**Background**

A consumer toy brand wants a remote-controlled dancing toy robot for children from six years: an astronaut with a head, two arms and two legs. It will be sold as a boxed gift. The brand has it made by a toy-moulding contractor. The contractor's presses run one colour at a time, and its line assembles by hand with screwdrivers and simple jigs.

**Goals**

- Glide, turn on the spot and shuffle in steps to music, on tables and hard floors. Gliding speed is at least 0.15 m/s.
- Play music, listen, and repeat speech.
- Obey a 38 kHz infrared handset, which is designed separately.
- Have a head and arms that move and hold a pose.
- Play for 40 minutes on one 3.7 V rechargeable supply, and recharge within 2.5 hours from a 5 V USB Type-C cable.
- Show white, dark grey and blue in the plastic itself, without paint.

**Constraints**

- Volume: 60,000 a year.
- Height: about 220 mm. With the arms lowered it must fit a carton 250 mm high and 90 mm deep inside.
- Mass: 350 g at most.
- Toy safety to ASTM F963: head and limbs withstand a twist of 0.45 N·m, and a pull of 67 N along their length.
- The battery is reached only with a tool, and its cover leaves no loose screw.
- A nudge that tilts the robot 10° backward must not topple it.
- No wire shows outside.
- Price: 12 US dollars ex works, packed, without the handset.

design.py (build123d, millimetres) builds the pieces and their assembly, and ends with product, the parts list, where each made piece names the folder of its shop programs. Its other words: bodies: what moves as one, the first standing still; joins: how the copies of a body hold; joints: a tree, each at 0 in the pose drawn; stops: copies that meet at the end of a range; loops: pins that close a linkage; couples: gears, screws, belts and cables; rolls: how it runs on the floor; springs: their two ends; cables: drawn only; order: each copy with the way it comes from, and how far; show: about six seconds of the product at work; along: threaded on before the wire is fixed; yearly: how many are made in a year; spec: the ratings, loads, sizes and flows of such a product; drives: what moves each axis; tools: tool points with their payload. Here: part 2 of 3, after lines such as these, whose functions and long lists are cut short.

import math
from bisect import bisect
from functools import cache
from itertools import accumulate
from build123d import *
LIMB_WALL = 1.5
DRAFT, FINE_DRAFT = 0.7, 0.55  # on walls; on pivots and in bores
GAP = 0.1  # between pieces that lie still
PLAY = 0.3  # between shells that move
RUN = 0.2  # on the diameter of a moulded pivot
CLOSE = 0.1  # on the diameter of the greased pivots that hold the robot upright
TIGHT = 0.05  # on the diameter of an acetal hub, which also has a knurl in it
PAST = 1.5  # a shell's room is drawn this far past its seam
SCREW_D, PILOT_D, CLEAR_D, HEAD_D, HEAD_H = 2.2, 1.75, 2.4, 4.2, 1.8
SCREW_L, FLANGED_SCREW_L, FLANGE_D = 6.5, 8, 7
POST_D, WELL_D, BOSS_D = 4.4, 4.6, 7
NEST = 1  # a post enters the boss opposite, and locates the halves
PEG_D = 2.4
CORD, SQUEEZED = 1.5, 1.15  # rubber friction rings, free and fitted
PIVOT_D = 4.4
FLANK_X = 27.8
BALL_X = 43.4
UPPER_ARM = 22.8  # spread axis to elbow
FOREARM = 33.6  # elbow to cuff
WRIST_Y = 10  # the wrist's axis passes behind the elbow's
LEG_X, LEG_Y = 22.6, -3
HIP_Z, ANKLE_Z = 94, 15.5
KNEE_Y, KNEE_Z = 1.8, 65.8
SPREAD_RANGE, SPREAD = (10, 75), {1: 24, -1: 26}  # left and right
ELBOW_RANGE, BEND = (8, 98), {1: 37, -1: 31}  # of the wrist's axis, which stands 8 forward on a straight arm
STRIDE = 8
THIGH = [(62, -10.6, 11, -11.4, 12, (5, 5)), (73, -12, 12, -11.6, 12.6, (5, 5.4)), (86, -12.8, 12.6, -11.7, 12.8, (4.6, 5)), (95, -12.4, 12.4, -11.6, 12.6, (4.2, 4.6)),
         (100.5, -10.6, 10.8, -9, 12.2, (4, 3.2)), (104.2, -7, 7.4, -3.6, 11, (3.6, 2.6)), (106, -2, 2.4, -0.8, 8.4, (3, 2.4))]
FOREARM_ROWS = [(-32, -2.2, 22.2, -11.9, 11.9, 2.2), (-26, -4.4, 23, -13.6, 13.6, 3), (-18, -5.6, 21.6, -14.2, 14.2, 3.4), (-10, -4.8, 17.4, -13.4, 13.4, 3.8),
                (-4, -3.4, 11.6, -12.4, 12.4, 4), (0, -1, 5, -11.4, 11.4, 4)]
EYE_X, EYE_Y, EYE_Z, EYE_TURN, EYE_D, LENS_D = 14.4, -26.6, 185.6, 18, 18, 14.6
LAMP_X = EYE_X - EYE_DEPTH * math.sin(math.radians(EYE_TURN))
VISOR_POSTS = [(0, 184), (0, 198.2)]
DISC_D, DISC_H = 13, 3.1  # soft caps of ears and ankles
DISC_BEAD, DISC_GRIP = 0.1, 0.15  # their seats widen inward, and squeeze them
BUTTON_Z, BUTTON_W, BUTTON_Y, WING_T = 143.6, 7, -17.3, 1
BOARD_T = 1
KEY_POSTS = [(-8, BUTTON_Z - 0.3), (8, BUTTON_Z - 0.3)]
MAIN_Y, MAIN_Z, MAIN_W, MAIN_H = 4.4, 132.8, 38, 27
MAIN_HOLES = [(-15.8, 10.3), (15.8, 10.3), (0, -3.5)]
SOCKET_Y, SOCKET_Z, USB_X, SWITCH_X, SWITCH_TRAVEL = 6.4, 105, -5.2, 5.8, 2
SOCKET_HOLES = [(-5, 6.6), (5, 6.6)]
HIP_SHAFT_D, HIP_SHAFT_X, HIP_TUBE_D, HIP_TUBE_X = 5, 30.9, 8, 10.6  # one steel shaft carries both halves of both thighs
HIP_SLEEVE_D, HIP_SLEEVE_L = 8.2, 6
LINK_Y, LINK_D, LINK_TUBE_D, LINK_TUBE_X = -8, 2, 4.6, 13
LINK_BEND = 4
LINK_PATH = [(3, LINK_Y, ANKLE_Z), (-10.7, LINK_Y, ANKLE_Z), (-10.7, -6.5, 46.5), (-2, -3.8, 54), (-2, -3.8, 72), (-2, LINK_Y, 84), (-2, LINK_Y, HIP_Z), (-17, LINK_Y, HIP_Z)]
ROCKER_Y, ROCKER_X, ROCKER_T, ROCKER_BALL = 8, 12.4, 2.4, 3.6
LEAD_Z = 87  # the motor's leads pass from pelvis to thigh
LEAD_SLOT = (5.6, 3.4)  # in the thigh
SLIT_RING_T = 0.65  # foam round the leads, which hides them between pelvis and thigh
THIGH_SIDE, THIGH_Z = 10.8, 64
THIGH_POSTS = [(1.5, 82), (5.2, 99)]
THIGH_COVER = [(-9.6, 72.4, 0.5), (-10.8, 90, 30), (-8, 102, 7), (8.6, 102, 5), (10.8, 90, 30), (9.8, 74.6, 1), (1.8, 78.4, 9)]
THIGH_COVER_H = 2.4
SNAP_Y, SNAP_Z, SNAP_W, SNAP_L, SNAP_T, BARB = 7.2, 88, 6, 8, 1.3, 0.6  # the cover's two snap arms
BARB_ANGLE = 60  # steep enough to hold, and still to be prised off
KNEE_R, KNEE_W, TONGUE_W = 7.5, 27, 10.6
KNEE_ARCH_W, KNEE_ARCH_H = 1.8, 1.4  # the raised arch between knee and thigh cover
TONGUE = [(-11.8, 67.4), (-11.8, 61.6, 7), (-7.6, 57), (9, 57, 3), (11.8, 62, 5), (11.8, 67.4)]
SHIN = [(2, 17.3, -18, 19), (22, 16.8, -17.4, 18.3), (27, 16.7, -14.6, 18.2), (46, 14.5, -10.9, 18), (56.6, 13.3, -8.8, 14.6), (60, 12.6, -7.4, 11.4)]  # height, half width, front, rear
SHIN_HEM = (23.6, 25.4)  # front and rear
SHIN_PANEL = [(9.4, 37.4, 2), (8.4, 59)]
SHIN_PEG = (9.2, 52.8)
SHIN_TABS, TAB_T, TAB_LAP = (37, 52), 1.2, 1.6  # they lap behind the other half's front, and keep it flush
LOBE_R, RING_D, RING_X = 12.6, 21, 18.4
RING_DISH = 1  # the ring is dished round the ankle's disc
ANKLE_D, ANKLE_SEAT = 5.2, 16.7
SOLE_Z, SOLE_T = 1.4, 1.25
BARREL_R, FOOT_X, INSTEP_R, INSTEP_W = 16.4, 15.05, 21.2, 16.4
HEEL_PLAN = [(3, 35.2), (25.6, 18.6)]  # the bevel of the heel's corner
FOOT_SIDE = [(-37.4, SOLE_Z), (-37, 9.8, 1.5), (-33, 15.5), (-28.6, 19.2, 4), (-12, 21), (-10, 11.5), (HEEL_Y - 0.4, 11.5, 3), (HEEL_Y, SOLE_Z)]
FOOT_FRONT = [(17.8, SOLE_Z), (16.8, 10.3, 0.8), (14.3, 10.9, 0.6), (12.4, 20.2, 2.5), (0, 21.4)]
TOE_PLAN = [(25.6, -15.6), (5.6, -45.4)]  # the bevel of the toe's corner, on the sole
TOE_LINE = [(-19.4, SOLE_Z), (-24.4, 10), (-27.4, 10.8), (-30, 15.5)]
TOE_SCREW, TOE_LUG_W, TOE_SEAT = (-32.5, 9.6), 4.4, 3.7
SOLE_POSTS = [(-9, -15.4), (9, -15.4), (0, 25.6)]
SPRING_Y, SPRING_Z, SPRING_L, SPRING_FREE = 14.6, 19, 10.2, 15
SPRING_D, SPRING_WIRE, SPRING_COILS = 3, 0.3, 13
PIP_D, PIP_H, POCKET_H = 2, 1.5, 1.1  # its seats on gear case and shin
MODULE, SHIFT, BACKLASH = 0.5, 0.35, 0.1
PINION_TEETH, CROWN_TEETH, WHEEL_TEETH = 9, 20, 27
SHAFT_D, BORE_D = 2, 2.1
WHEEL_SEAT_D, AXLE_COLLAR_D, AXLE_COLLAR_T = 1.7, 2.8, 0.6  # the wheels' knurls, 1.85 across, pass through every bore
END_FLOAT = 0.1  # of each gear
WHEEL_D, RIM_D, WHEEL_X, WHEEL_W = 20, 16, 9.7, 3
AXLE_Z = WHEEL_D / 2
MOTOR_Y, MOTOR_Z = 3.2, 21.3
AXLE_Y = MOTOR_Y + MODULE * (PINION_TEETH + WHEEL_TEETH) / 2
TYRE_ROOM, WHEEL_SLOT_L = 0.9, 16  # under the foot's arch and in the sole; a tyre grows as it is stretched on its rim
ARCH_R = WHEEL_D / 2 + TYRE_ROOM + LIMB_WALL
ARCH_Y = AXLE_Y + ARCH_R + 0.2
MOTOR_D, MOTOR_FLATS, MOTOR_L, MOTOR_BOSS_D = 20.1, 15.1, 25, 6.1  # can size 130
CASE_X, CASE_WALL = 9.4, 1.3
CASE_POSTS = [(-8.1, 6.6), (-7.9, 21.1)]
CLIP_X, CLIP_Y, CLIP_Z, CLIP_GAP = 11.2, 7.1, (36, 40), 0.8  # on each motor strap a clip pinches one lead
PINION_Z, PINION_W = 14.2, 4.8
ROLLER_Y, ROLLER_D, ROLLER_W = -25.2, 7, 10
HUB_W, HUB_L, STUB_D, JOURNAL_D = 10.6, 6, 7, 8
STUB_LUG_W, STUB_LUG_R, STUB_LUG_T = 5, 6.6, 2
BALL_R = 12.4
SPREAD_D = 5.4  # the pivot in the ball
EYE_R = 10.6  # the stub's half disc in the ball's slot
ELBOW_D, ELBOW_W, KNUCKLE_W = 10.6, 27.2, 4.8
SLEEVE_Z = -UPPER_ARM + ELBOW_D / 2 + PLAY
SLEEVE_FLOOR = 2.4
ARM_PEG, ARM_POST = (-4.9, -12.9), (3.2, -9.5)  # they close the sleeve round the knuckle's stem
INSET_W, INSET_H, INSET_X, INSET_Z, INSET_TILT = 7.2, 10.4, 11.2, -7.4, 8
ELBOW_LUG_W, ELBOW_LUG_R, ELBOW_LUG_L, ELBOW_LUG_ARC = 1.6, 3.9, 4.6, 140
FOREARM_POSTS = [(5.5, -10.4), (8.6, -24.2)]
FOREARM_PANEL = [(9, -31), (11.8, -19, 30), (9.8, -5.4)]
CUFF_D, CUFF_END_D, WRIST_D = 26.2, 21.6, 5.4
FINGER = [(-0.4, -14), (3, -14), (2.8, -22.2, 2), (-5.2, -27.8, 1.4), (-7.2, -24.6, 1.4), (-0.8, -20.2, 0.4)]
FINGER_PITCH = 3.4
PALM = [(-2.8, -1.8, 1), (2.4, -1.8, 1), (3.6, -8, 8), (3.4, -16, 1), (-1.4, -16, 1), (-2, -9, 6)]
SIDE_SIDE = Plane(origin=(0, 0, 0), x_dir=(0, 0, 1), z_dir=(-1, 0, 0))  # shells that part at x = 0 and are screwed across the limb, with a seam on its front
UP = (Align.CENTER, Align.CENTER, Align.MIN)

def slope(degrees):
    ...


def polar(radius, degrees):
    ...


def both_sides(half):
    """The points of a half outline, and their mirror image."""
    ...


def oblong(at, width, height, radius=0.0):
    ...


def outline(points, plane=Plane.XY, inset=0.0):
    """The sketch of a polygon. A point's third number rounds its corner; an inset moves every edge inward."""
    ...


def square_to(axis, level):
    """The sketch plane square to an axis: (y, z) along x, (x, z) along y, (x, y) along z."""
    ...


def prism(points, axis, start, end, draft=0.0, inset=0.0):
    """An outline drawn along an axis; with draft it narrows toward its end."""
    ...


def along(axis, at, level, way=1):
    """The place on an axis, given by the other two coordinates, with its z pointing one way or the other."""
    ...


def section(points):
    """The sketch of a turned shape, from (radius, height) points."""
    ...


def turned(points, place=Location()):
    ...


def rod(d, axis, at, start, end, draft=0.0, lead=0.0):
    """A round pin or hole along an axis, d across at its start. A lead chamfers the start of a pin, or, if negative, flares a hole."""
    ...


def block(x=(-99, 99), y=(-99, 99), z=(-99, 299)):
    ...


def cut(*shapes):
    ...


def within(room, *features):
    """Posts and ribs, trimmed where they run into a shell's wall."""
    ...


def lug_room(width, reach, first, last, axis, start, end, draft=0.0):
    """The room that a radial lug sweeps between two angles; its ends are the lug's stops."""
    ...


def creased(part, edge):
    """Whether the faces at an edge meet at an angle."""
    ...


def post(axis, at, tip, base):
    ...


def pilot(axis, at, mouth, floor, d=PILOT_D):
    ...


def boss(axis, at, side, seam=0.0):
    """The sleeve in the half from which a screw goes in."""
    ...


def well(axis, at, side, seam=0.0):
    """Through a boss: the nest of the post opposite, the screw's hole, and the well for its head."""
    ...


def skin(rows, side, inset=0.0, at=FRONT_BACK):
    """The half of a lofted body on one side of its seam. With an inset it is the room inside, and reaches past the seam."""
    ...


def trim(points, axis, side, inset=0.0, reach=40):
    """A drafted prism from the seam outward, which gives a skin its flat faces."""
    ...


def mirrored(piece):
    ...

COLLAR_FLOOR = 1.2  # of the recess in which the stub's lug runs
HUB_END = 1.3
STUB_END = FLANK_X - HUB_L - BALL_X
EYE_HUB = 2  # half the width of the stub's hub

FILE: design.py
def make_shoulder_stub():
    r, journal, step, floor = STUB_D / 2, JOURNAL_D / 2 - 0.02, STUB_END + HUB_END + SQUEEZED, FLANK_X + COLLAR_FLOOR + PLAY - BALL_X
    with BuildPart() as stub:
        for s in (1, -1):  # the half disc that fills the ball's slot
            add(turned([(0, 0), (EYE_R, 0), (EYE_R - 0.5, r), (EYE_R - 1.7, r), (EYE_R - 1.8, 1.6), (0, 1.6)], along("y", (0, 0), 0, s)))
        cut(prism([(0.1, 0), (0, 5), (20, 5), (20, -5), (0, -5)], "z", -20, 20))
        add(rod(SPREAD_D + 3.2, "y", (0, 0), -EYE_HUB, EYE_HUB))
        add(turned([(0, STUB_END), (PIVOT_D / 2, STUB_END, 0.3), (PIVOT_D / 2, step), (journal, step + 0.04, 0.3), (journal, floor + STUB_LUG_T),
                    (r - 0.02, floor + STUB_LUG_T), (r - 0.02, 1.3 - EYE_R), (0, 1.3 - EYE_R)], along("x", (0, 0), 0)))
        add(rod(2 * STUB_LUG_R, "x", (0, 0), floor, floor + STUB_LUG_T) & block(y=(-STUB_LUG_W / 2, STUB_LUG_W / 2), z=(0, -20)))  # stop lug
        cut(rod(SPREAD_D + RUN, "y", (0, 0), -5, 5), pilot("x", (0, 0), STUB_END, -EYE_R - 0.4))
    return stub.part


INSET_PLACE = Location((INSET_X, 0, INSET_Z), (0, 90 + INSET_TILT, 0))
INSET_SUNK, INSET_STEM, INSET_NECK = 0.7, 3, 2.9
KNUCKLE_STEM = 7.2


def inset_pad(side):
    return INSET_PLACE * Rot(-side * DRAFT, 0, 0)


@cache
def upper_arm_form(side, inset=0.0):
    r, lean = BALL_R - inset, 19
    waist = polar(r, -lean)
    foot = (waist[0] + (SLEEVE_Z - 0.5 - waist[1]) * slope(lean), SLEEVE_Z - 0.5)
    with BuildPart() as form:
        with BuildSketch(Plane.XZ):
            with BuildLine():
                RadiusArc((0, r), waist, r)
                Polyline(waist, foot, (0, foot[1]), (0, r))
            make_face()
            if not inset:
                fillet(vertices().sort_by_distance((*foot, 0))[0], 3)
        revolve(axis=Axis.Z)
        if inset:
            cut(inset_pad(side) * prism(oblong((0, 0), INSET_H + 2.4, 30), "z", -INSET_SUNK - 0.85 * inset, 5))
        else:  # the pad that carries the dark inset
            add(inset_pad(side) * prism(oblong((0, 0), INSET_H + 8.2, INSET_W + 8.2, 5), "z", -4, 0, 38))
        add(trim(oblong((0, SLEEVE_Z + 20 + inset * (SLEEVE_FLOOR / LIMB_WALL - 1)), 60, 40), "y", side, inset, 20), mode=Mode.INTERSECT)
    return form.part


def upper_arm_openings(side):
    """The holes in the seam: the stub's slot, whose ends limit the spread, and those for knuckle and inset."""
    slot = lug_room(STUB_D, BALL_R + 2, 180 - SPREAD_RANGE[1], 180 - SPREAD_RANGE[0], "y", -side / 2, side * (STUB_D / 2 + RUN), FINE_DRAFT)
    return [slot - rod(12, "y", (0, 0), -9, 9),
            block(x=(-KNUCKLE_W / 2 - GAP, KNUCKLE_W / 2 + GAP), y=(-KNUCKLE_STEM / 2 - GAP, KNUCKLE_STEM / 2 + GAP), z=(SLEEVE_Z - 20, SLEEVE_Z + SLEEVE_FLOOR + 1)),
            inset_pad(side) * prism(oblong((0, 0), INSET_H + RUN, INSET_W + RUN, 1.3), "z", -INSET_SUNK, 20),
            INSET_PLACE * block(x=(-INSET_STEM / 2 - GAP, INSET_STEM / 2 + GAP), y=(-INSET_STEM / 2 - GAP, INSET_STEM / 2 + GAP), z=(-4.2, 0))]


def peg_blocks(side):
    """They fill the sleeve's corners, beside the knuckle's head."""
    return [prism(oblong((x + math.copysign(4 - POST_D / 2, x), z + POST_D / 2 - 4), 8, 8, POST_D / 2), "y", 0, side * 15, -DRAFT) for x, z in both_sides([ARM_PEG])]


@cache
def make_left_upper_arm_front():
    shoulder = -EYE_HUB - SQUEEZED
    with BuildPart() as arm:
        add(upper_arm_form(-1))
        cut(upper_arm_form(-1, LIMB_WALL))
        add(within(upper_arm_form(-1, LIMB_WALL / 2), rod(SPREAD_D + 2.6, "y", (0, 0), shoulder, -BALL_R, -DRAFT), rod(POST_D + 0.4, "y", ARM_POST, 0, -BALL_R, -DRAFT), *peg_blocks(-1)))
        add([rod(SPREAD_D - GAP / 2, "y", (0, 0), EYE_HUB - GAP, shoulder, -FINE_DRAFT, 0.3), post("y", (0, 0), EYE_HUB + NEST, 0)])  # the spread's pivot
        add(post("y", ARM_POST, NEST, 0))
        cut(*upper_arm_openings(-1), pilot("y", (0, 0), EYE_HUB + NEST, -10.4), pilot("y", ARM_POST, NEST, -6.6), rod(PEG_D + GAP, "y", ARM_PEG, 0, -2.9, lead=-0.3))
    return arm.part


@cache
def make_left_upper_arm_rear():
    with BuildPart() as arm:
        add(upper_arm_form(1))
        cut(upper_arm_form(1, LIMB_WALL))
        add(within(upper_arm_form(1, LIMB_WALL / 2), boss("y", (0, 0), 1, EYE_HUB), boss("y", ARM_POST, 1), *peg_blocks(1)))
        add(rod(PEG_D, "y", ARM_PEG, -2.5, 0, lead=0.3))
        cut(*upper_arm_openings(1), well("y", (0, 0), 1, EYE_HUB), well("y", ARM_POST, 1))
    return arm.part


def make_right_upper_arm_front():
    return mirrored(make_left_upper_arm_front())


def make_right_upper_arm_rear():
    return mirrored(make_left_upper_arm_rear())


def make_shoulder_inset():
    stem, head = INSET_STEM / 2, INSET_STEM / 2 + 1.1
    with BuildPart() as inset:
        for s in (1, -1):
            add(prism(both_sides([(INSET_H / 2, -INSET_SUNK), (INSET_H / 2, 0.5, 0.3)]), "y", 0, s * INSET_W / 2, DRAFT))
        add(prism(oblong((0, 0), INSET_H + 0.04, INSET_W + 0.04, 1.2), "z", -2, 2), mode=Mode.INTERSECT)
        with BuildSketch(Plane.XZ):  # stem and head, trapped in the seam
            add(outline(both_sides([(stem, 0), (stem, -INSET_NECK), (head, -INSET_NECK), (head, -INSET_NECK - 1.2)])))
        extrude(amount=stem, both=True)
    return inset.part


def make_elbow_knuckle():
    r, half, floor = ELBOW_D / 2 - GAP, KNUCKLE_STEM / 2, SLEEVE_Z + UPPER_ARM
    with BuildPart() as knuckle:
        with BuildSketch(Plane.YZ):
            Circle(r)
            with PolarLocations(r + 0.25, 9, 158, 252):  # the ribbing that shows between the forearm's knuckles
                Circle(0.5, mode=Mode.SUBTRACT)
            add(outline(both_sides([(half + 0.4, 2.6), (half + 0.4, floor), (half, floor, 0.2), (half, floor + SLEEVE_FLOOR + GAP, 0.3),
                                    (half + 1.4, floor + SLEEVE_FLOOR + GAP), (half + 1.4, floor + SLEEVE_FLOOR + 1.7)])))  # stem and head
        extrude(amount=KNUCKLE_W / 2, both=True)
        cut(rod(PIVOT_D + 2.5 * CORD, "x", (0, 0), SQUEEZED - KNUCKLE_W / 2, -5))  # seat of the friction ring
        add(lug_room(ELBOW_LUG_W, ELBOW_LUG_R, 90 - ELBOW_LUG_ARC / 2, 90 + ELBOW_LUG_ARC / 2, "x", KNUCKLE_W / 2, KNUCKLE_W / 2 + ELBOW_LUG_L, DRAFT))  # stop lug
        cut(rod(PIVOT_D + RUN, "x", (0, 0), -KNUCKLE_W / 2, ELBOW_W / 2, -FINE_DRAFT))
    return knuckle.part


CUFF_FLOOR = 2.6
CHEEK_X = {1: KNUCKLE_W / 2 + GAP, -1: -KNUCKLE_W / 2}  # the friction ring presses the knuckle toward the outer cheek


@cache
def forearm_form(side, inset=0.0):
    end = -FOREARM + (CUFF_FLOOR - LIMB_WALL) * (inset > 0)
    with BuildPart() as form:
        add(skin(FOREARM_ROWS, side, inset, SIDE_SIDE))
        if not inset:
            add(skin(FOREARM_ROWS, side, -0.5, SIDE_SIDE) & prism(both_sides(FOREARM_PANEL), "y", 4, -20))
            add(turned([(0, -FOREARM - 0.3), (CUFF_END_D / 2 - 0.3, -FOREARM - 0.3), (CUFF_D / 2, 2.2 - FOREARM, 0.6), (CUFF_D / 2, 3.2 - FOREARM, 0.5),
                        (CUFF_D / 2 - 2, 4.4 - FOREARM), (0, 4.4 - FOREARM)], Pos(0, WRIST_Y, 0)))
        add(trim(oblong((0, (end - 0.6) / 2), 70, -end - 0.6), "x", side, inset, 20), mode=Mode.INTERSECT)
        if inset:
            cut(rod(ELBOW_D + 2 * PLAY + 2 * inset, "x", (0, 0), -5 * side, 20 * side, -DRAFT))
        else:
            r = ELBOW_D / 2
            add(turned([(0, 0), (r, 0), (r - 0.15, ELBOW_W / 2, 1.4), (2.6, ELBOW_W / 2), (2.4, ELBOW_W / 2 - 0.4), (0, ELBOW_W / 2 - 0.4)], along("x", (0, 0), 0, side)))
    return form.part


def forearm_openings(side):
    """Room for the elbow's knuckle, and the wrist's bearing."""
    return [rod(ELBOW_D + 2 * PLAY, "x", (0, 0), -side, CHEEK_X[side]), block(x=(-side, CHEEK_X[side]), y=(-9, 9), z=(-4.9, 9)),
            rod(WRIST_D + RUN, "z", (0, WRIST_Y), -FOREARM - 20, -FOREARM + CUFF_FLOOR + 1)]


WRIST_LUG_W, WRIST_LUG_R, WRIST_HEAD_D, WRIST_HEAD_T = 5.4, 7, 8.6, 1.8
WRIST_RING_Z = CUFF_FLOOR


@cache
def make_left_forearm_outer():
    tip, floor = CHEEK_X[-1] - NEST, CHEEK_X[1] + ELBOW_LUG_L + 0.5
    first, last = 90 + ELBOW_RANGE[0] - ELBOW_LUG_ARC / 2, 90 + ELBOW_RANGE[1] + ELBOW_LUG_ARC / 2
    with BuildPart() as arm:
        add(forearm_form(1))
        cut(forearm_form(1, LIMB_WALL))
        add(within(forearm_form(1, LIMB_WALL / 2), *[post("x", at, -NEST, 20) for at in FOREARM_POSTS]))
        cut(*forearm_openings(1), lug_room(ELBOW_LUG_W, ELBOW_LUG_R + 0.2, first, last, "x", CHEEK_X[1], floor, DRAFT))  # its ends stop the elbow
        add(rod(PIVOT_D - GAP / 2, "x", (0, 0), tip, floor, -FINE_DRAFT, 0.3))  # the elbow's pivot
        cut(pilot("x", (0, 0), tip, ELBOW_W / 2 - 2.2), *[pilot("x", at, -NEST, 10.5) for at in FOREARM_POSTS])
    return arm.part


@cache
def make_left_forearm_inner():
    top = -FOREARM + WRIST_RING_Z + SQUEEZED + WRIST_HEAD_T
    stops = [prism(oblong((WRIST_Y + s * 5.9, top - 2), 2, 4), "x", -WRIST_LUG_W / 2, -15, -DRAFT) for s in (1, -1)]  # for the wrist
    with BuildPart() as arm:
        add(forearm_form(-1))
        cut(forearm_form(-1, LIMB_WALL))
        add(within(forearm_form(-1, LIMB_WALL / 2), *stops, *[boss("x", at, -1) for at in FOREARM_POSTS]))
        cut(*forearm_openings(-1), well("x", (0, 0), -1, CHEEK_X[-1]), *[well("x", at, -1) for at in FOREARM_POSTS])
    return arm.part


def make_right_forearm_outer():
    return mirrored(make_left_forearm_outer())


def make_right_forearm_inner():
    return mirrored(make_left_forearm_inner())


THUMB = [(0, -5.4, -3.6), (-1.2, -9, -8), (-3.6, -10.8, -10.6)]
THUMB_D = 4.2


@cache
def make_left_hand():
    r, head = WRIST_D / 2, WRIST_RING_Z + SQUEEZED
    with BuildPart() as hand:
        steps = [(k * FINGER_PITCH + y, inset) for k in range(-2, 3) for y, inset in ((-0.7, 0), (0, 0.65), (0.7, 0))][1:-1]  # four bevelled fingers
        loft([outline(FINGER, square_to("y", y), inset) for y, inset in steps], ruled=True)
        add(prism(oblong((0, -20), 4 * FINGER_PITCH - 0.05, 30), "x", -8, 4, DRAFT), mode=Mode.INTERSECT)
        palm = both_sides([(4.6, -1.8, 1.5), (7.2, -5, 4), (7.4, -16, 1)])
        add(prism(PALM, "y", -9, 9) & (prism(palm, "x", 0, 6, 12) + prism(palm, "x", 0, -6, 12)))
        add(prism(both_sides([(4, -3.6, 1), (5.8, -7, 3), (5.8, -15.6, 1)]), "x", 2, 4.2, 25))  # plate on the back of the hand
        for a, b in zip(THUMB, THUMB[1:]):
            way = Vector(b) - Vector(a)
            tip = THUMB_D / 2 - 0.15 * (b == THUMB[-1])
            add(turned([(0, -1), (tip + 0.2, -1, 1), (tip, way.length + 1.2, 1.7), (0, way.length + 1.2)], Plane(a, z_dir=way).location))
        revolve(section([(0, -3), (r + 0.5, -3), (r + 0.5, -0.03), (r, 0), (r, head), (WRIST_HEAD_D / 2, head + 0.05),
                         (WRIST_HEAD_D / 2, head + WRIST_HEAD_T - 0.1), (0, head + WRIST_HEAD_T)]), Axis.Z)  # headed peg
        add(prism(oblong((0, head + WRIST_HEAD_T / 2 - 0.03), WRIST_LUG_W + GAP, WRIST_HEAD_T - 0.2), "x", 1, WRIST_LUG_R, FINE_DRAFT))  # stop lug
    return hand.part


def make_right_hand():
    return mirrored(make_left_hand())


# ---------------------------------------------------------------- legs

KNEE = (KNEE_Y, KNEE_Z)
KNEE_X = TONGUE_W / 2  # the screw draws the shin's knuckles onto the tongue
KEY_W, KEY_L = 2.4, 6.2  # the fin that keeps the knee from turning


@cache
def thigh_form(side, inset=0.0):
    reach, top = THIGH_SIDE - inset if side > 0 else 20, THIGH[-1][0] - 0.15
    with BuildPart() as form:
        add(skin(THIGH, side, inset, SIDE_SIDE))
        add(trim(oblong((0, (THIGH_Z + top) / 2), 60, top - THIGH_Z), "x", side, inset, reach), mode=Mode.INTERSECT)
        if side > 0 and not inset:
            arch = rod(2 * (KNEE_R + PLAY + KNEE_ARCH_W), "x", KNEE, THIGH_SIDE - 2, THIGH_SIDE + KNEE_ARCH_H, 3)
            add(arch & prism(oblong((0, KNEE_Z + 13), 18, 20), "x", THIGH_SIDE - 2, 20, 3))
        cut(rod(2 * (KNEE_R + PLAY + inset), "x", KNEE, side * (TONGUE_W / 2 - inset), side * 20, -DRAFT))
        add(trim([(y, z + 2 * inset * (z > KNEE_Z), *r) for y, z, *r in TONGUE], "x", side, inset, TONGUE_W / 2 - inset))
    return form.part


def thigh_openings(side):
    """The tongue's mouth for link and leads, and the keyhole for the knee's post."""
    inside, play = TONGUE_W / 2 - LIMB_WALL, RUN + GAP * (1.5 + side)  # post and fin thicken toward the outer side
    return [prism(oblong((1.5, 49.7), 14.4, 19.6), "x", -side, side * inside, DRAFT), rod(POST_D + play + GAP, "x", KNEE, 0, side * (KNEE_X + 1), DRAFT),
            prism(oblong((KNEE_Y + KEY_L / 2, KNEE_Z), KEY_L + 1, KEY_W + play), "x", 0, side * (KNEE_X + 1), DRAFT)]


def knee_sleeve(side):
    """It carries the clamp of the knee's screw across the hollow tongue."""
    return rod(BOSS_D + 0.4, "x", KNEE, 0, side * (KNEE_X - 0.5), -DRAFT)


SNAP_X = THIGH_SIDE - SNAP_L  # where the barbs begin
BARB_X = SNAP_X - BARB / slope(BARB_ANGLE)


HIP_SEAT = HIP_SHAFT_X - LEG_X - GAP  # under the flange of the hip's screw


def hip_recess():
    return rod(FLANGE_D + 2 * PLAY, "x", (0, HIP_Z), HIP_SEAT, 20, -DRAFT)


@cache
def make_left_thigh_outer():
    with BuildPart() as thigh:
        add(thigh_form(1))
        cut(thigh_form(1, LIMB_WALL))
        catches = [prism(oblong((s * (SNAP_Y + 0.15 + 4), SNAP_Z), 8, 1.6), "x", SNAP_X - 0.15 / slope(BARB_ANGLE), 15, -FINE_DRAFT) for s in (1, -1)]  # for the cover
        y, z = THIGH_POSTS[1]
        web = prism([(y - 2.4, z + 1.6), (y + 2.9, z - 0.8), (y + 7, z + 6), (y, z + 8)], "x", GAP, 15, -DRAFT)
        r, cup = HIP_SLEEVE_D / 2, FLANGE_D / 2 + PLAY + 1.2
        sleeve = turned([(0, -HIP_SLEEVE_L), (r - 0.1, -HIP_SLEEVE_L), (r, -2), (cup, -1), (cup + 0.05, 3), (0, 3)], along("x", (0, HIP_Z), HIP_SEAT))  # the hip's outer bearing
        add(within(thigh_form(1, LIMB_WALL / 2), web, sleeve, knee_sleeve(1), *catches, *[boss("x", at, 1) for at in THIGH_POSTS]))
        cut(*thigh_openings(1), *[well("x", at, 1) for at in THIGH_POSTS])
        cut(hip_recess(), rod(HIP_SHAFT_D + CLOSE, "x", (0, HIP_Z), HIP_SEAT - HIP_SLEEVE_L, HIP_SEAT, lead=-0.4))
        with BuildSketch(square_to("x", THIGH_SIDE)):  # for the cover's arms
            with Locations((SNAP_Y - 0.95, SNAP_Z), (0.95 - SNAP_Y, SNAP_Z)):
                Rectangle(2, SNAP_W + RUN)
        extrude(amount=-2.6, mode=Mode.SUBTRACT)
    return thigh.part


THIGH_FACE = HIP_TUBE_X + GAP - LEG_X  # the hip sleeve's end, against the block's tube


@cache
def make_left_thigh_inner():
    with BuildPart() as thigh:
        add(thigh_form(-1))
        cut(thigh_form(-1, LIMB_WALL))
        add(within(thigh_form(-1, LIMB_WALL / 2), knee_sleeve(-1), *[post("x", at, NEST, -15) for at in THIGH_POSTS]))
        add(rod(HIP_SLEEVE_D, "x", (0, HIP_Z), THIGH_FACE, THIGH_FACE + HIP_SLEEVE_L, DRAFT))  # the hip's inner bearing
        cut(*thigh_openings(-1), rod(HIP_SHAFT_D + CLOSE, "x", (0, HIP_Z), THIGH_FACE, 0, lead=-0.4))
        cut(*[pilot("x", at, NEST, -7.5) for at in THIGH_POSTS])
        with BuildSketch(square_to("x", THIGH_FACE)):
            with BuildLine(mode=Mode.PRIVATE) as swept:  # the ends of this slot limit the stride
                CenterArc((0, HIP_Z), -LINK_Y, 180.5 - STRIDE, 2 * STRIDE - 1)
            SlotArc(swept.line.edge(), LINK_TUBE_D - GAP)
            with Locations((ROCKER_Y, HIP_Z)):
                SlotOverall(ROCKER_BALL + 0.6, ROCKER_BALL + CLOSE)
            with Locations((-LEG_Y - 0.5, LEAD_Z)):
                SlotOverall(*LEAD_SLOT)
        extrude(amount=7, taper=-FINE_DRAFT, mode=Mode.SUBTRACT)
    return thigh.part


def make_right_thigh_outer():
    return mirrored(make_left_thigh_outer())


def make_right_thigh_inner():
    return mirrored(make_left_thigh_inner())


def make_slit_ring():
    with BuildPart() as ring:
        with BuildSketch():
            with Locations((-0.85, 0)):  # it stays clear of the hip's bearing above
                RectangleRounded(6.7, 9.6, 1.5)
            SlotOverall(*LEAD_SLOT, rotation=90, mode=Mode.SUBTRACT)
        extrude(amount=SLIT_RING_T)
    return ring.part


@cache
def make_left_thigh_cover():
    crown, middle = THIGH_SIDE + THIGH_COVER_H, 87
    with BuildPart() as cover:
        with BuildSketch(Plane.XZ):  # its face is a barrel
            with BuildLine():
                ThreePointArc((crown - 1.3, middle - 20), (crown, middle), (crown - 1.3, middle + 20))
                Polyline((crown - 1.3, middle + 20), (0, middle + 20), (0, middle - 20), (crown - 1.3, middle - 20))
            make_face()
        revolve(axis=Axis((crown - 55, 0, 0), (0, 0, 1)))
        add(prism(THIGH_COVER, "x", THIGH_SIDE, crown + 0.2, 6), mode=Mode.INTERSECT)
        arm = [(THIGH_SIDE + 0.5, SNAP_Y), (SNAP_X, SNAP_Y), (BARB_X, SNAP_Y + BARB), (SNAP_X - 2, SNAP_Y - 0.1), (SNAP_X - 2, SNAP_Y - SNAP_T + 0.15), (THIGH_SIDE + 0.5, SNAP_Y - SNAP_T)]
        for s in (1, -1):  # snap arms
            add(prism([(x, s * y) for x, y in arm], "z", 0, HIP_Z) & prism(oblong((0, SNAP_Z), 30, SNAP_W), "x", THIGH_SIDE + 0.5, 0, DRAFT))
    return cover.part


def make_right_thigh_cover():
    return mirrored(make_left_thigh_cover())


def shin_loft(side, inset=0.0, forward=0.0):
    sections = []
    for z, half, front, rear in SHIN:
        front -= forward
        edge = [(half - 0.5, front + 0.6, 2), (half, front + 5)] if inset else [(half - 0.9, front + 0.6, 1.4), (half - 0.8, front + 2.8), (half, front + 3.1, 0.6)]
        seam = -(PAST + inset) * (inset > 0)
        points = [(seam, front), *edge, (half, rear - 4, 2.5), (half - 3.8, rear - 0.4, 3), (seam, rear)]
        sections.append(outline([(side * x, *rest) for x, *rest in points], Plane.XY.offset(z), inset).outer_wire())
    return Solid.make_loft(sections, ruled=True)

def instep(grow=0.0):
    """The knuckle on the foot's front, turned about the ankle."""
    r, half = INSTEP_R + grow, INSTEP_W / 2 + grow
    return turned([(0, -half - 0.6), (r - 0.5, -half, 4 + grow), (r + 0.3, 0, 20 + grow), (r - 0.5, half, 4 + grow), (0, half + 0.6)], along("x", (0, ANKLE_Z), 0))


@cache
def shin_form(side, inset=0.0):
    top, low = SHIN[-1][0] - 0.2, ANKLE_Z - LOBE_R
    hem = [(-30, top), (-30, SHIN_HEM[0]), (-LOBE_R, SHIN_HEM[0], 1), (-LOBE_R, low, LOBE_R - 0.05), (LOBE_R, low, LOBE_R - 0.05), (LOBE_R, SHIN_HEM[1], 2), (30, SHIN_HEM[1]), (30, top)]
    with BuildPart() as form:
        add(shin_loft(side, inset))
        if inset:
            add(trim(oblong((0, top / 2 - 2), 70, top + 4), "x", side, inset, 20), mode=Mode.INTERSECT)
            add(rod(2 * (KNEE_R - inset), "x", KNEE, 0, side * (KNEE_W / 2 - 0.5 - inset), DRAFT))
        else:
            add(shin_loft(side, forward=0.3) & prism(both_sides(SHIN_PANEL), "y", -5, -20))
            add(trim(hem, "x", side, reach=20), mode=Mode.INTERSECT)
            add(trim([(KNEE_Y - 6.2, top - 1), (KNEE_Y + 6.2, top - 1), (KNEE_Y + 5, top + 2), (KNEE_Y - 5, top + 2)], "x", side, reach=SHIN[-1][1] - 0.2))
            add(turned([(0, 0), (KNEE_R + 0.1, 0), (KNEE_R - 0.05, KNEE_W / 2, 1.2), (4.9, KNEE_W / 2), (4.5, KNEE_W / 2 - 0.5), (0, KNEE_W / 2 - 0.5)], along("x", KNEE, 0, side)))
            r, rim = RING_D / 2, RING_X + RING_DISH
            add(turned([(0, 16), (r + 0.3, 16), (r - 0.6, rim, 0.6), (r - 1.6, rim, 0.6), (DISC_D / 2 + 0.7, RING_X), (0, RING_X)], along("x", (0, ANKLE_Z), 0, side)))
    return form.part


def shin_openings(side):
    """Room for the thigh's tongue, and for the foot's barrel and instep."""
    return [prism(oblong((0, TONGUE[2][1] + 14.9), 60, 30), "x", -side, side * KNEE_X, DRAFT), instep(PLAY) & block(y=(-30, 0)),
            rod(2 * (BARREL_R + 0.4), "x", (0, ANKLE_Z), -side, side * (FOOT_X + 0.1), DRAFT)]


def ankle_bore(side):
    r = DISC_D / 2
    return turned([(0, 10), ((ANKLE_D + CLOSE) / 2, 10), ((ANKLE_D + CLOSE) / 2, ANKLE_SEAT), (r + DISC_BEAD, ANKLE_SEAT), (r, RING_X - 0.3), (r + 0.5, RING_X + 0.2), (0, RING_X + 0.2)],
                  along("x", (0, ANKLE_Z), 0, side))


def shin_lining(z):
    """Where the inside of the shin's front lies on the seam."""
    (z0, _, y0, _), (z1, _, y1, _) = next(pair for pair in zip(SHIN, SHIN[1:]) if z <= pair[1][0])
    lean = (y1 - y0) / (z1 - z0)
    return y0 + lean * (z - z0) + LIMB_WALL * math.hypot(1, lean)


def shin_ribs(side):
    """Two ribs behind the front wall, and the ledge for the ankle's spring"""
    ribs = [prism(oblong((shin_lining(z) + 0.3, z), 2.4, TAB_T), "x", 0, side * 20, -FINE_DRAFT) for z in (level + side * 1.3 for level in SHIN_TABS)]
    return [*ribs, prism(oblong((SPRING_Y + 2.8, SPRING_Z + SPRING_L), 8, 2 * POCKET_H), "x", 0, side * 20, -FINE_DRAFT)]


def shin_tips(side):
    """The ribs' ends, which lap behind the other half"""
    return [prism([(shin_lining(z + way * TAB_T / 2) + behind, z + way * TAB_T / 2) for way, behind in ((-1, GAP), (-1, 1.3), (1, 1.3), (1, GAP))], "x", 0, -side * TAB_LAP, 2)
            for z in (level + side * 1.3 for level in SHIN_TABS)]


def spring_pocket():
    """Under the ledge; the halves close round the spring's upper end"""
    return rod(SPRING_D + PLAY, "z", (0, SPRING_Y), SPRING_Z + SPRING_L, SPRING_Z + SPRING_L - POCKET_H - GAP)


def make_ankle_spring():
    with BuildPart() as spring:
        with BuildSketch():
            Circle(SPRING_D / 2)
            Circle(SPRING_D / 2 - SPRING_WIRE, mode=Mode.SUBTRACT)
        extrude(amount=SPRING_L)
    return spring.part


@cache
def make_left_shin_outer():
    tip, wall = RUN - KNEE_X - NEST, KNEE_W / 2 - 1.4
    with BuildPart() as shin:
        add(shin_form(1))
        cut(shin_form(1, LIMB_WALL))
        add(within(shin_form(1, LIMB_WALL / 2), post("x", SHIN_PEG, 0, 20), boss("x", KNEE, 1, KNEE_X), *shin_ribs(1)))
        add(shin_tips(1))
        cut(*shin_openings(1), ankle_bore(1), spring_pocket())
        add([post("x", KNEE, tip, wall), prism(oblong((KNEE_Y + KEY_L / 2, KNEE_Z), KEY_L, KEY_W), "x", GAP - KNEE_X, wall, -FINE_DRAFT)])
        cut(pilot("x", KNEE, tip, wall - 1), rod(PEG_D + GAP, "x", SHIN_PEG, 0, 8, FINE_DRAFT, -0.3))
    return shin.part


@cache
def make_left_shin_inner():
    with BuildPart() as shin:
        add(shin_form(-1))
        cut(shin_form(-1, LIMB_WALL))
        add(within(shin_form(-1, LIMB_WALL / 2), rod(3.2, "x", SHIN_PEG, 0, -20, -DRAFT), boss("x", KNEE, -1, -KNEE_X), *shin_ribs(-1)))
        add(shin_tips(-1))
        add(rod(PEG_D, "x", SHIN_PEG, 2.5, 0, lead=0.3))
        cut(*shin_openings(-1), ankle_bore(-1), spring_pocket(), well("x", KNEE, -1, -KNEE_X))
    return shin.part


def make_right_shin_outer():
    return mirrored(make_left_shin_outer())


def make_right_shin_inner():
    return mirrored(make_left_shin_inner())


@cache
def make_left_leg_link():
    with BuildPart() as link:
        with BuildLine() as path:
            FilletPolyline(*LINK_PATH, radius=LINK_BEND)
        with BuildSketch(Plane(LINK_PATH[0], z_dir=(-1, 0, 0))):
            Circle(LINK_D / 2)
        sweep(path=path.line)
    return link.part


def make_right_leg_link():
    return mirrored(make_left_leg_link())


# ---------------------------------------------------------------- feet

TOE_INSIDE = FOOT_SIDE[0][0] + 0.6
FOOT_MOUTH = (-10.3, 13.2)  # motor and link rise through it


@cache
def foot_form(inset=0.0):
    """Foot and toe cap together. With an inset it is the room inside, open to the floor."""
    def standing(points):
        return [(p[0], p[1] - (inset + 2) * (inset > 0 and p[1] == SOLE_Z), *p[2:]) for p in points]

    crown, arch = ANKLE_Z + BARREL_R, AXLE_Z + ARCH_R
    barrel = [(-BARREL_R - 0.4, SOLE_Z), (-BARREL_R + 0.4, crown, BARREL_R - 0.1), (3, crown), (3, arch), (ARCH_Y - 0.15, arch, ARCH_R - 0.1), (ARCH_Y + 0.2, SOLE_Z)]
    flanks = both_sides([(FOOT_X + 0.35, SOLE_Z), (FOOT_X - 0.5, crown + 3)])
    with BuildPart() as form:
        add(prism(standing(FOOT_SIDE), "x", -20, 20, inset=inset))
        add(prism(standing(both_sides(FOOT_FRONT)), "y", -40, 40, inset=inset), mode=Mode.INTERSECT)
        add(prism(both_sides([*HEEL_PLAN, *TOE_PLAN]), "z", -4, 23, 12, inset - (SOLE_Z + 4) * slope(12)), mode=Mode.INTERSECT)
        if not inset:
            fillet([edge for edge in form.edges() if edge.center().Z > SOLE_Z + 1 and edge.center().Y < -13 and creased(form.part, edge)], 0.7)
        if inset:  # the wall behind the toe's recess is thicker
            cut(prism([(-45, -5), (TOE_INSIDE + inset, -5), (TOE_INSIDE + inset + 0.3, 15), (-45, 15)], "x", -20, 20))
        cut(rod(2 * (LOBE_R + PLAY + inset), "x", (0, ANKLE_Z), -20, 20))  # the shin's lobes swing in this hollow
        add(prism(standing(barrel), "x", -20, 20, inset=inset) & prism(standing(flanks), "y", -20, 30, inset=inset))
        add(instep(-inset) & block(y=(-30, -5), z=(ANKLE_Z + 1, 40)))
    return form.part


def toe_zone(inset=0.0):
    return prism([(TOE_LINE[0][0] + 2.6, SOLE_Z - 4.5), *TOE_LINE[1:], (-45, TOE_LINE[-1][1]), (-45, SOLE_Z - 4.5)], "x", -25, 25, inset=inset)


def foot_mouth():
    middle, length = sum(FOOT_MOUTH) / 2, FOOT_MOUTH[1] - FOOT_MOUTH[0]
    return [prism(oblong((0, middle), 25, length), "z", 19, 40, -DRAFT), prism(oblong((0, middle), 40, length + 0.2), "z", 21.5, 40, -DRAFT),
            prism(oblong((0, SPRING_Y - 1), SPRING_D + 2, SPRING_D + 4.8, 2), "z", 19, 40, -DRAFT)]


SOLE_BOSS_Z = 6
PIN_TOP = ROLLER_D / 2 + SHAFT_D / 2


@cache
def make_foot():
    with BuildPart() as foot:
        add(foot_form())
        cut(foot_form(LIMB_WALL), toe_zone())
        ribs = [prism(oblong((s * 6.7, ROLLER_Y), 1.2, 4), "z", PIN_TOP + GAP / 2, 25, -DRAFT) for s in (1, -1)]  # they bear on the roller's pin
        add(within(foot_form(LIMB_WALL / 2), *ribs, *[post("z", at, SOLE_BOSS_Z - NEST, 35) for at in SOLE_POSTS]))
        for s in (1, -1):  # the ankle's trunnions
            add(turned([(0, FOOT_X - 0.7), (3.8, FOOT_X - 0.7), (3.6, FOOT_X + 0.2), (ANKLE_D / 2, FOOT_X + 0.2), (ANKLE_D / 2, ANKLE_SEAT + GAP, 0.3), (0, ANKLE_SEAT + GAP)],
                       along("x", (0, ANKLE_Z), 0, s)))
        cut(*foot_mouth(), rod(CLEAR_D, "x", (0, ANKLE_Z), -20, 20), *[pilot("z", at, SOLE_BOSS_Z - NEST, end) for at, end in zip(SOLE_POSTS, (18.5, 18.5, 10.55))])
    return foot.part


def toe_recess():
    front = FOOT_SIDE[0][0]
    return prism(both_sides([(7, SOLE_Z - 2), (5.4, 7.2, 1)]), "y", front + 2, -55) & prism([(-55, -2), (front + 1.2, -2), (front + 1, 9), (-55, 9)], "x", -9, 9)


def toe_well():
    r = WELL_D / 2
    return turned([(0, 0), (CLEAR_D / 2, 0), (CLEAR_D / 2, TOE_SEAT), (r, TOE_SEAT), (r + 0.3, 22), (0, 22)], along("x", TOE_SCREW, 0, -1))


@cache
def make_left_toe_cap():
    y, z = TOE_SCREW
    with BuildPart() as cap:
        add(foot_form())
        cut(foot_form(LIMB_WALL))
        seat = [(-20, z - 3.6), (-TOE_LUG_W / 2 - 0.12, z - 3.6), (-TOE_LUG_W / 2, 20), (-20, 20)]  # for the screw
        add(within(foot_form(LIMB_WALL / 2), prism(seat, "y", -40, -20) & prism([(-40, z - 3.5), (y + 3.4, z - 3.5, 3), (y + 3.6, 19), (-40, 19)], "x", -22, 0)))
        add(toe_zone(GAP), mode=Mode.INTERSECT)
        cut(toe_well(), toe_recess())
    return cap.part


def make_right_toe_cap():
    return mirrored(make_left_toe_cap())


@cache
def make_sole():
    top, (y, z) = SOLE_Z + SOLE_T, TOE_SCREW
    with BuildPart() as sole:
        add(foot_form(LIMB_WALL + GAP) & block(z=(SOLE_Z, top)))
        add([rod(BOSS_D, "z", at, SOLE_BOSS_Z, top - 0.5, -DRAFT) for at in SOLE_POSTS])
        for s in (1, -1):  # ribs that stiffen it and locate the gear case; forks for the roller's pin
            add(prism(oblong((s * (CASE_X + GAP + 0.55), -6.5), 1.1, 15), "z", top - 0.5, top + 2.5, DRAFT))
            add(prism(oblong((s * 7.4, ROLLER_Y), 3.9, 4.8), "z", top - 0.5, PIN_TOP, DRAFT))
        add(prism([(y - 2.1, top - 0.5), (y - 1.9, z + 1.9, 1.8), (y + 1.9, z + 1.9, 1.8), (y + 2.1, top - 0.5)], "x", -3, 3)
            & prism(both_sides([(TOE_LUG_W / 2 + 0.06, top - 0.5), (TOE_LUG_W / 2 - 0.03, z + 2)]), "y", -40, 0))  # lug for the toe cap
        cut(*[well("z", at, -1, SOLE_BOSS_Z) for at in SOLE_POSTS], rod(PILOT_D, "x", TOE_SCREW, -5, 5), rod(2, "z", (0, y), 0, z - 2.2, DRAFT))
        cut(prism(oblong((ROLLER_Y, ROLLER_D / 2 + 4), SHAFT_D + GAP, 10, 1), "x", -8.1, 8.1))
        with BuildSketch():
            with Locations((0, ROLLER_Y)):
                Rectangle(ROLLER_W + 2 * RUN, ROLLER_D + 2 * PLAY)
            with Locations((WHEEL_X + 5 - PLAY, AXLE_Y), (PLAY - WHEEL_X - 5, AXLE_Y)):
                Rectangle(10, WHEEL_SLOT_L)
            with Locations((FOOT_X + 3.4, 0), (-FOOT_X - 3.4, 0)):  # clear of the shin's lobes
                Rectangle(10, 15)
        extrude(amount=9, mode=Mode.SUBTRACT)
    return sole.part


# ---------------------------------------------------------------- foot drive

CASE_Z = SOLE_Z + SOLE_T
CRADLE_Z, STRAP_X = 28, 7.4  # a hook laps the motor's end further than the shin lets its strap spring out
ANKLE_BOSS_X = FOOT_X - LIMB_WALL - GAP


def case_room(side, inset):
    room = [(-11.4, -2), (AXLE_Y + 8.7, -2), (AXLE_Y + 8.7, AXLE_Z + 8.7, 8), (AXLE_Y, AXLE_Z + 8.7), (AXLE_Y, MOTOR_Z), (-4.2, MOTOR_Z), (-4.2, 24.6), (-11.4, 24.6, 3.4)]
    return trim(room, "x", side, inset, CASE_X - inset)


def motor_room(side):
    can = rod(MOTOR_D + RUN, "z", (0, MOTOR_Y), MOTOR_Z - 1, MOTOR_Z + 30)
    room = can & prism(oblong((MOTOR_Y, MOTOR_Z + MOTOR_L / 2 + 0.05), MOTOR_FLATS + 0.3, MOTOR_L + 0.3), "x", -side, side * 11, FINE_DRAFT)
    return [room, rod(MOTOR_BOSS_D + GAP, "z", (0, MOTOR_Y), MOTOR_Z - 3, MOTOR_Z + 1)]


def spring_notch(side):
    """In the cradle's back, where the ankle's spring leans forward."""
    return prism(oblong((MOTOR_Y + 9, CRADLE_Z), 6, 10), "x", -side, side * (SPRING_D / 2 + 0.7), DRAFT)


@cache
def gear_case(side):
    """A half case with the motor's cradle, and a strap that hooks over the motor's end. The sole closes it below."""
    front, rear = MOTOR_Y - MOTOR_FLATS / 2 - 1.45, MOTOR_Y + MOTOR_FLATS / 2 + 1.45
    profile = [(-11.4, CASE_Z), (AXLE_Y + 8.7, CASE_Z), (AXLE_Y + 8.7, AXLE_Z + 8.7, 8), (rear, AXLE_Z + 8.7), (rear, CRADLE_Z), (front, CRADLE_Z), (front, 24.6), (-11.4, 24.6, 3.4)]
    hook = MOTOR_Z + MOTOR_L + 1.6
    cradle = [(front + 2, MOTOR_Z - 1), (rear - 2, MOTOR_Z - 1), (rear - 2, CRADLE_Z), (MOTOR_Y + 2.5, CRADLE_Z), (MOTOR_Y + 2.5, hook, 1), (MOTOR_Y - 2.5, hook, 1),
              (MOTOR_Y - 2.5, CRADLE_Z), (front + 2, CRADLE_Z)]
    with BuildPart() as case:
        add(trim(profile, "x", side, reach=CASE_X))
        add(rod(MOTOR_D + 2.6, "z", (0, MOTOR_Y), 0, 60) & prism(cradle, "x", side * STRAP_X, side * 12, DRAFT, 0.1))
        add(rod(POST_D, "x", (0, ANKLE_Z), side * ANKLE_BOSS_X, side * (CASE_X - 0.5), -DRAFT))
        add(prism(oblong((CLIP_Y - 0.6, sum(CLIP_Z) / 2), 4.6, CLIP_Z[1] - CLIP_Z[0]), "x", side * STRAP_X, side * (CLIP_X + 1.1), DRAFT))
        cut(block(x=(side * (CLIP_X - 0.45), side * 20), y=(CLIP_Y - CLIP_GAP / 2, CLIP_Y + CLIP_GAP / 2), z=(CRADLE_Z + 1, 60)))  # the lead's clip
        add(prism(oblong((SPRING_Y - 0.5, SPRING_Z - 0.5), SPRING_D + 2, 1), "x", 0, side * (CASE_X - 0.5), DRAFT))  # the spring's seat
        add(rod(PIP_D, "z", (0, SPRING_Y), SPRING_Z + PIP_H, SPRING_Z - 0.5, lead=0.4) & block(x=(0, side * 9)))
        cut(case_room(side, CASE_WALL), *motor_room(side), spring_notch(side))
        r = LINK_TUBE_D / 2
        add(prism([(-10.8, ANKLE_Z - r), (LINK_Y + r, ANKLE_Z - r, r), (LINK_Y + r, CASE_POSTS[1][1] - 1.6), (-10.8, CASE_POSTS[1][1] - 1.6)], "x", side * GAP, side * (CASE_X - 0.5), -DRAFT))  # the link's bearing
        bore = (LINK_D + CLOSE) / 2  # its mouth flares for the link's bend
        cut(turned([(0, 0), (bore, 0), (bore + 0.08, CASE_X - 2.8), (bore + 0.45, CASE_X - 1.3), (bore + 1.5, CASE_X), (0, CASE_X)], along("x", (LINK_Y, ANKLE_Z), 0, side)))
        cut(pilot("x", (0, ANKLE_Z), side * ANKLE_BOSS_X, side * 7))
    return case.part


def make_gear_case_left():
    with BuildPart() as case:
        add(gear_case(1))
        add([post("x", at, -NEST, CASE_X - 0.5) for at in CASE_POSTS])
        (y0, z0), (y1, z1) = CASE_POSTS
        webs = [oblong((y0 - 2, z0), 4, 4.2), [(y1 - 4, z1 - 2.1), (y1 + 0.6, z1 - 2.1), (y1 + 3, z1 - 0.6), (y1 + 3, z1 + 4), (y1 - 4, z1 + 4)]]
        add(within(case_room(1, 0.6), *[prism(web, "x", GAP, CASE_X - 0.6, -DRAFT) for web in webs]))
        add([rod(4, "x", (y, AXLE_Z), GEAR_X["crown"][2] + END_FLOAT, CASE_X - 0.5) for y in (MOTOR_Y, AXLE_Y)])  # thrust pads
        cut(rod(SHAFT_D - TIGHT, "x", (MOTOR_Y, AXLE_Z), 6.85, 10, lead=-0.3), rod(BORE_D, "x", (AXLE_Y, AXLE_Z), 6.85, 10, lead=-0.3))
        cut(*[pilot("x", at, -NEST, CASE_X - 1.4) for at in CASE_POSTS])
    return case.part


def make_gear_case_right():
    with BuildPart() as case:
        add(gear_case(-1))
        add([rod(BOSS_D - 0.4, "x", at, 0, 0.5 - CASE_X, -DRAFT) for at in CASE_POSTS])
        cut(*[rod(BORE_D, "x", (y, AXLE_Z), CASE_WALL - CASE_X + 0.05, -10, lead=-0.3) for y in (MOTOR_Y, AXLE_Y)], *[well("x", at, -1) for at in CASE_POSTS])
    return case.part


# Where the gears' faces lie across the foot
GEAR_X = {"crown": (3.05, 4.1, 6.8), "second": (6.8, 4.4, -2.6, -5.35), "third": (-0.05, -3.3, -5.1, -7.95), "output": (-5.45, -7.95)}
HUB_D = 3.7


def teeth(count, shift, phase=0.0):
    """The sketch of an involute gear, pressure angle 20 degrees, with a tooth at the phase angle. The wheels give all the backlash, so that the pinions keep their tips."""
    pitch, alpha = MODULE * count / 2, math.radians(20)
    base, root, tip = pitch * math.cos(alpha), pitch + MODULE * (shift - 1.25), pitch + MODULE * (shift + 1)
    start = max(base, root)

    def flank(r, hand, centre):
        a = math.acos(base / max(r, base))
        half = (MODULE * (math.pi / 2 + 2 * shift * math.tan(alpha)) - BACKLASH * (shift < 0)) / (2 * pitch) + math.tan(alpha) - alpha - math.tan(a) + a
        return Vector(*polar(r, centre + hand * math.degrees(half)))

    edges = []
    for k in range(count):
        at, following = phase + k * 360 / count, phase + (k + 1) * 360 / count
        for hand in (-1, 1):
            edges.append(Edge.make_three_point_arc(*(flank(r, hand, at) for r in (start, (start + tip) / 2, tip))))
            edges += [Edge.make_line(flank(root, hand, at), flank(start, hand, at))] if start > root else []
        edges += [Edge.make_line(flank(tip, -1, at), flank(tip, 1, at)), Edge.make_line(flank(root, 1, at), flank(root, -1, following))]
    return Face(Wire(edges))


def add_teeth(count, start, end, phase=0.0):
    extrude(Plane.XY.offset(min(start, end)) * teeth(count, SHIFT if count == PINION_TEETH else -SHIFT, phase), abs(end - start), dir=(0, 0, 1))


def make_motor_pinion():
    with BuildPart() as pinion:
        add_teeth(PINION_TEETH, 0, PINION_W)
        cut(rod(SHAFT_D - TIGHT, "z", (0, 0), PINION_W, 0, lead=-0.2))
    return pinion.part


def make_crown_gear():
    root, back, end = GEAR_X["crown"]
    tip, pitch = MODULE * (PINION_TEETH / 2 + SHIFT - 0.95), MODULE * CROWN_TEETH / 2
    flanks = [(pitch - 0.05, 0.11, 0.49), (pitch + 0.8, 0.06, 0.73)]  # radius, half the tooth's width at its tip and at its root
    tooth = Solid.make_loft([outline([(-a, tip), (a, tip), (b, root + 0.05), (-b, root + 0.05)], Plane.YZ.offset(r)).outer_wire() for r, a, b in flanks], ruled=True)
    with BuildPart() as gear:
        revolve(section([(0, 0.05), (HUB_D / 2, 0.05), (HUB_D / 2, root), (pitch + 0.9, root), (pitch + 0.9, back), (0, back)]), Axis.Z)
        with PolarLocations(0, CROWN_TEETH, 180 / CROWN_TEETH):
            add(tooth)
        add_teeth(PINION_TEETH, back, end, 90)
        cut(rod(BORE_D, "z", (0, 0), end, -1, lead=-0.2))
    return gear.part


def make_second_gear():
    end, wheel, collar, pinion = GEAR_X["second"]
    with BuildPart() as gear:
        add_teeth(WHEEL_TEETH, wheel, end - 0.3, 90)
        add([rod(5.8, "z", (0, 0), collar, wheel, -DRAFT), rod(HUB_D, "z", (0, 0), end - 0.3, end)])
        add_teeth(PINION_TEETH, pinion, collar, 270)
        cut(rod(BORE_D, "z", (0, 0), end, pinion, lead=-0.2))
    return gear.part


def make_third_gear():
    hub, wheel, pinion, end = GEAR_X["third"]
    with BuildPart() as gear:
        add(rod(HUB_D, "z", (0, 0), wheel, hub))
        add_teeth(WHEEL_TEETH, pinion, wheel, 270)
        add_teeth(PINION_TEETH, end, pinion, 90)
        cut(rod(BORE_D, "z", (0, 0), hub, end, lead=-0.2))
    return gear.part


def make_output_gear():
    face, end = GEAR_X["output"]
    with BuildPart() as gear:
        add_teeth(WHEEL_TEETH, end + 0.3, face - 0.1, 90)
        add(rod(HUB_D + 0.5, "z", (0, 0), face, end))
        cut(rod(AXLE_COLLAR_D + GAP, "z", (0, 0), face, face - AXLE_COLLAR_T), rod(SHAFT_D - TIGHT, "z", (0, 0), face - AXLE_COLLAR_T, end, lead=-0.2))
    return gear.part


def axle_profile():
    """Radius and height. The output gear is pressed up to the collar, and the wheels up to the shoulders."""
    r, seat, collar, end, face = SHAFT_D / 2, WHEEL_SEAT_D / 2, AXLE_COLLAR_D / 2, WHEEL_X + WHEEL_W, GEAR_X["output"][0]
    tip = [(r, WHEEL_X - 0.05), (r - 0.05, WHEEL_X), (seat, WHEEL_X), (seat, end - 0.2), (seat - 0.2, end), (0, end)]
    return [*((x, -z) for x, z in reversed(tip)), (r, face - AXLE_COLLAR_T), (collar, face - AXLE_COLLAR_T), (collar, face), (r, face), *tip]


def make_axle():
    with BuildPart() as axle:
        revolve(section(axle_profile()), Axis.Z)
    return axle.part


def make_gear_shaft():
    with BuildPart() as shaft:
        Cylinder(SHAFT_D / 2, 2 * CASE_X)
        chamfer(shaft.edges().filter_by(GeomType.CIRCLE), 0.2)
    return shaft.part


TYRE_Z, BEAD_W, BEAD_H, TYRE_STRETCH = (0.2, WHEEL_W - 0.1), 1, 0.5, 0.25  # the tyre is stretched over a bead, which holds it both ways
BEAD_Z = sum(TYRE_Z) / 2
RIM_KEYS, RIM_KEY_D = 8, 1.2  # ribs that key the tyre


def bead(r):
    return [(r, BEAD_Z - BEAD_W / 2 - 0.1), (r + BEAD_H, BEAD_Z - BEAD_W / 2 + 0.1), (r + BEAD_H, BEAD_Z + BEAD_W / 2 - 0.1), (r, BEAD_Z + BEAD_W / 2 + 0.1)]


def make_wheel():
    r, bore, (inner, outer) = RIM_D / 2, (WHEEL_SEAT_D - TIGHT) / 2, TYRE_Z
    with BuildPart() as wheel:
        revolve(section([(bore + 0.05, 0), (2.1, 0), (2.2, inner), (r, inner), *bead(r), (r, outer - 0.3), (r - 0.3, outer), (r - 1.2, outer), (r - 1.3, 1.4, 0.4),
                         (2.2, 1.4, 0.4), (2.1, WHEEL_W), (bore, WHEEL_W), (bore, 0.05)]), Axis.Z)
        with Locations((0, 0, BEAD_Z)), PolarLocations(r - 0.2, RIM_KEYS):
            Cylinder(RIM_KEY_D / 2, outer - BEAD_Z - 0.3, align=UP)
    return wheel.part


def make_tyre():
    r, (inner, outer) = RIM_D / 2 - TYRE_STRETCH, TYRE_Z
    with BuildPart() as tyre:
        revolve(section([(r, inner), (WHEEL_D / 2, inner, 0.4), (WHEEL_D / 2, outer, 0.4), (r, outer), *bead(r)[::-1]]), Axis.Z)
        with Locations((0, 0, BEAD_Z)), PolarLocations(r - 0.2, RIM_KEYS):
            Cylinder(RIM_KEY_D / 2, WHEEL_W, align=UP, mode=Mode.SUBTRACT)
    return tyre.part


def make_roller():
    r, bore, half = ROLLER_D / 2, SHAFT_D / 2 + 0.08, ROLLER_W / 2
    with BuildPart() as roller:
        revolve(section([(bore + 0.2, -half), (r - 0.1, -half, 0.6), (r, 0), (r - 0.1, half, 0.6), (bore + 0.2, half), (bore, half - 0.2), (bore, 0.2 - half)]), Axis.Z)
    return roller.part


# ---------------------------------------------------------------- circuit boards

LAMPS = [(s * LAMP_X, 0) for s in (1, -1)]
LAMP_PITCH, SWITCH_PITCH, PIN_HOLE_D, WIRE_HOLE_D = 2.54, 2.5, 0.9, 0.8
MAIN_OUTLINE = both_sides([(MAIN_W / 2 - 2.8, -MAIN_H / 2, 1), (MAIN_W / 2 - 2.6, -8.4, 2), (MAIN_W / 2, -6.6, 1), (MAIN_W / 2, MAIN_H / 2, 1)])
MAIN_SOCKETS = {"left motor": (2, 12.5, -10.6, 0), "right motor": (2, -12.5, -10.6, 0), "inlet": (4, 0, -10.6, 0), "head": (6, 0, 10.6, 0),
                "speaker": (2, -16, -3.4, 90), "key": (2, -16, 3, 90)}  # ways, place, angle
EYE_OUTLINE = both_sides([(17, -6, 1), (17, 5.4, 1), (5, 16.4, 1)])
EYE_HOLES = [(x, z - EYE_Z) for x, z in VISOR_POSTS]
EYE_PADS = [(x, -4.2) for x in (-7.6, -5.2, 5.2, 7.6)]
KEY_OUTLINE = oblong((0, -0.3), 21.4, 8, 1)
KEY_HOLES = [(x, z - BUTTON_Z) for x, z in KEY_POSTS]
KEY_PADS = [(-1.4, 1.4), (1.4, 1.4)]
SOCKET_OUTLINE = both_sides([(10.2, -3.2, 1), (10.8, 3.4, 1), (7.2, 9.6, 1)])
SOCKET_PADS = [(1.1, 8), (1.1, 5.6), (-1.1, 5.6), (-1.1, 8)]


def bare_board(points, holes, pins=()):
    with BuildPart() as board:
        extrude(outline(points), BOARD_T)
        with Locations(*holes):
            Hole(CLEAR_D / 2)
        for at in pins:
            with Locations(at):
                Hole(PIN_HOLE_D / 2)
    return board.part


def make_main_board():
    return bare_board(MAIN_OUTLINE, MAIN_HOLES)


def make_eye_board():
    return bare_board(EYE_OUTLINE, EYE_HOLES, [(x + s * LAMP_PITCH / 2, y) for x, y in LAMPS for s in (1, -1)])


def make_key_board():
    return bare_board(KEY_OUTLINE, KEY_HOLES)


def make_socket_board():
    return bare_board(SOCKET_OUTLINE, SOCKET_HOLES, [(k * SWITCH_PITCH - SWITCH_X, 0) for k in (-1, 0, 1)])


# ---------------------------------------------------------------- bought parts

DOWN = (Align.CENTER, Align.CENTER, Align.MAX)


PAN_HEAD = [(HEAD_D / 2, 0), (HEAD_D / 2, 1.1), (1.4, HEAD_H)]
WASHER_HEAD = [(FLANGE_D / 2, 0), (FLANGE_D / 2, 0.5), (2, 0.5), (2, 1), (1.4, 1.5)]


def tapping(length, top=0.0):
    return [(0, -length), (0.2, -length), (SCREW_D / 2, 0.8 * SCREW_D - length), (SCREW_D / 2, top)]


def screw(shank, head):
    with BuildPart() as part:
        revolve(section([*shank, *head, (0, head[-1][1])]), Axis.Z)
        with BuildSketch(Plane.XY.offset(head[-1][1])):  # cross recess
            Rectangle(2.2, 0.5)
            Rectangle(0.5, 2.2)
        extrude(amount=-1, mode=Mode.SUBTRACT)
    return part.part


def make_screw():
    return screw(tapping(SCREW_L), PAN_HEAD)


def make_flanged_screw():
    return screw(tapping(FLANGED_SCREW_L), WASHER_HEAD)
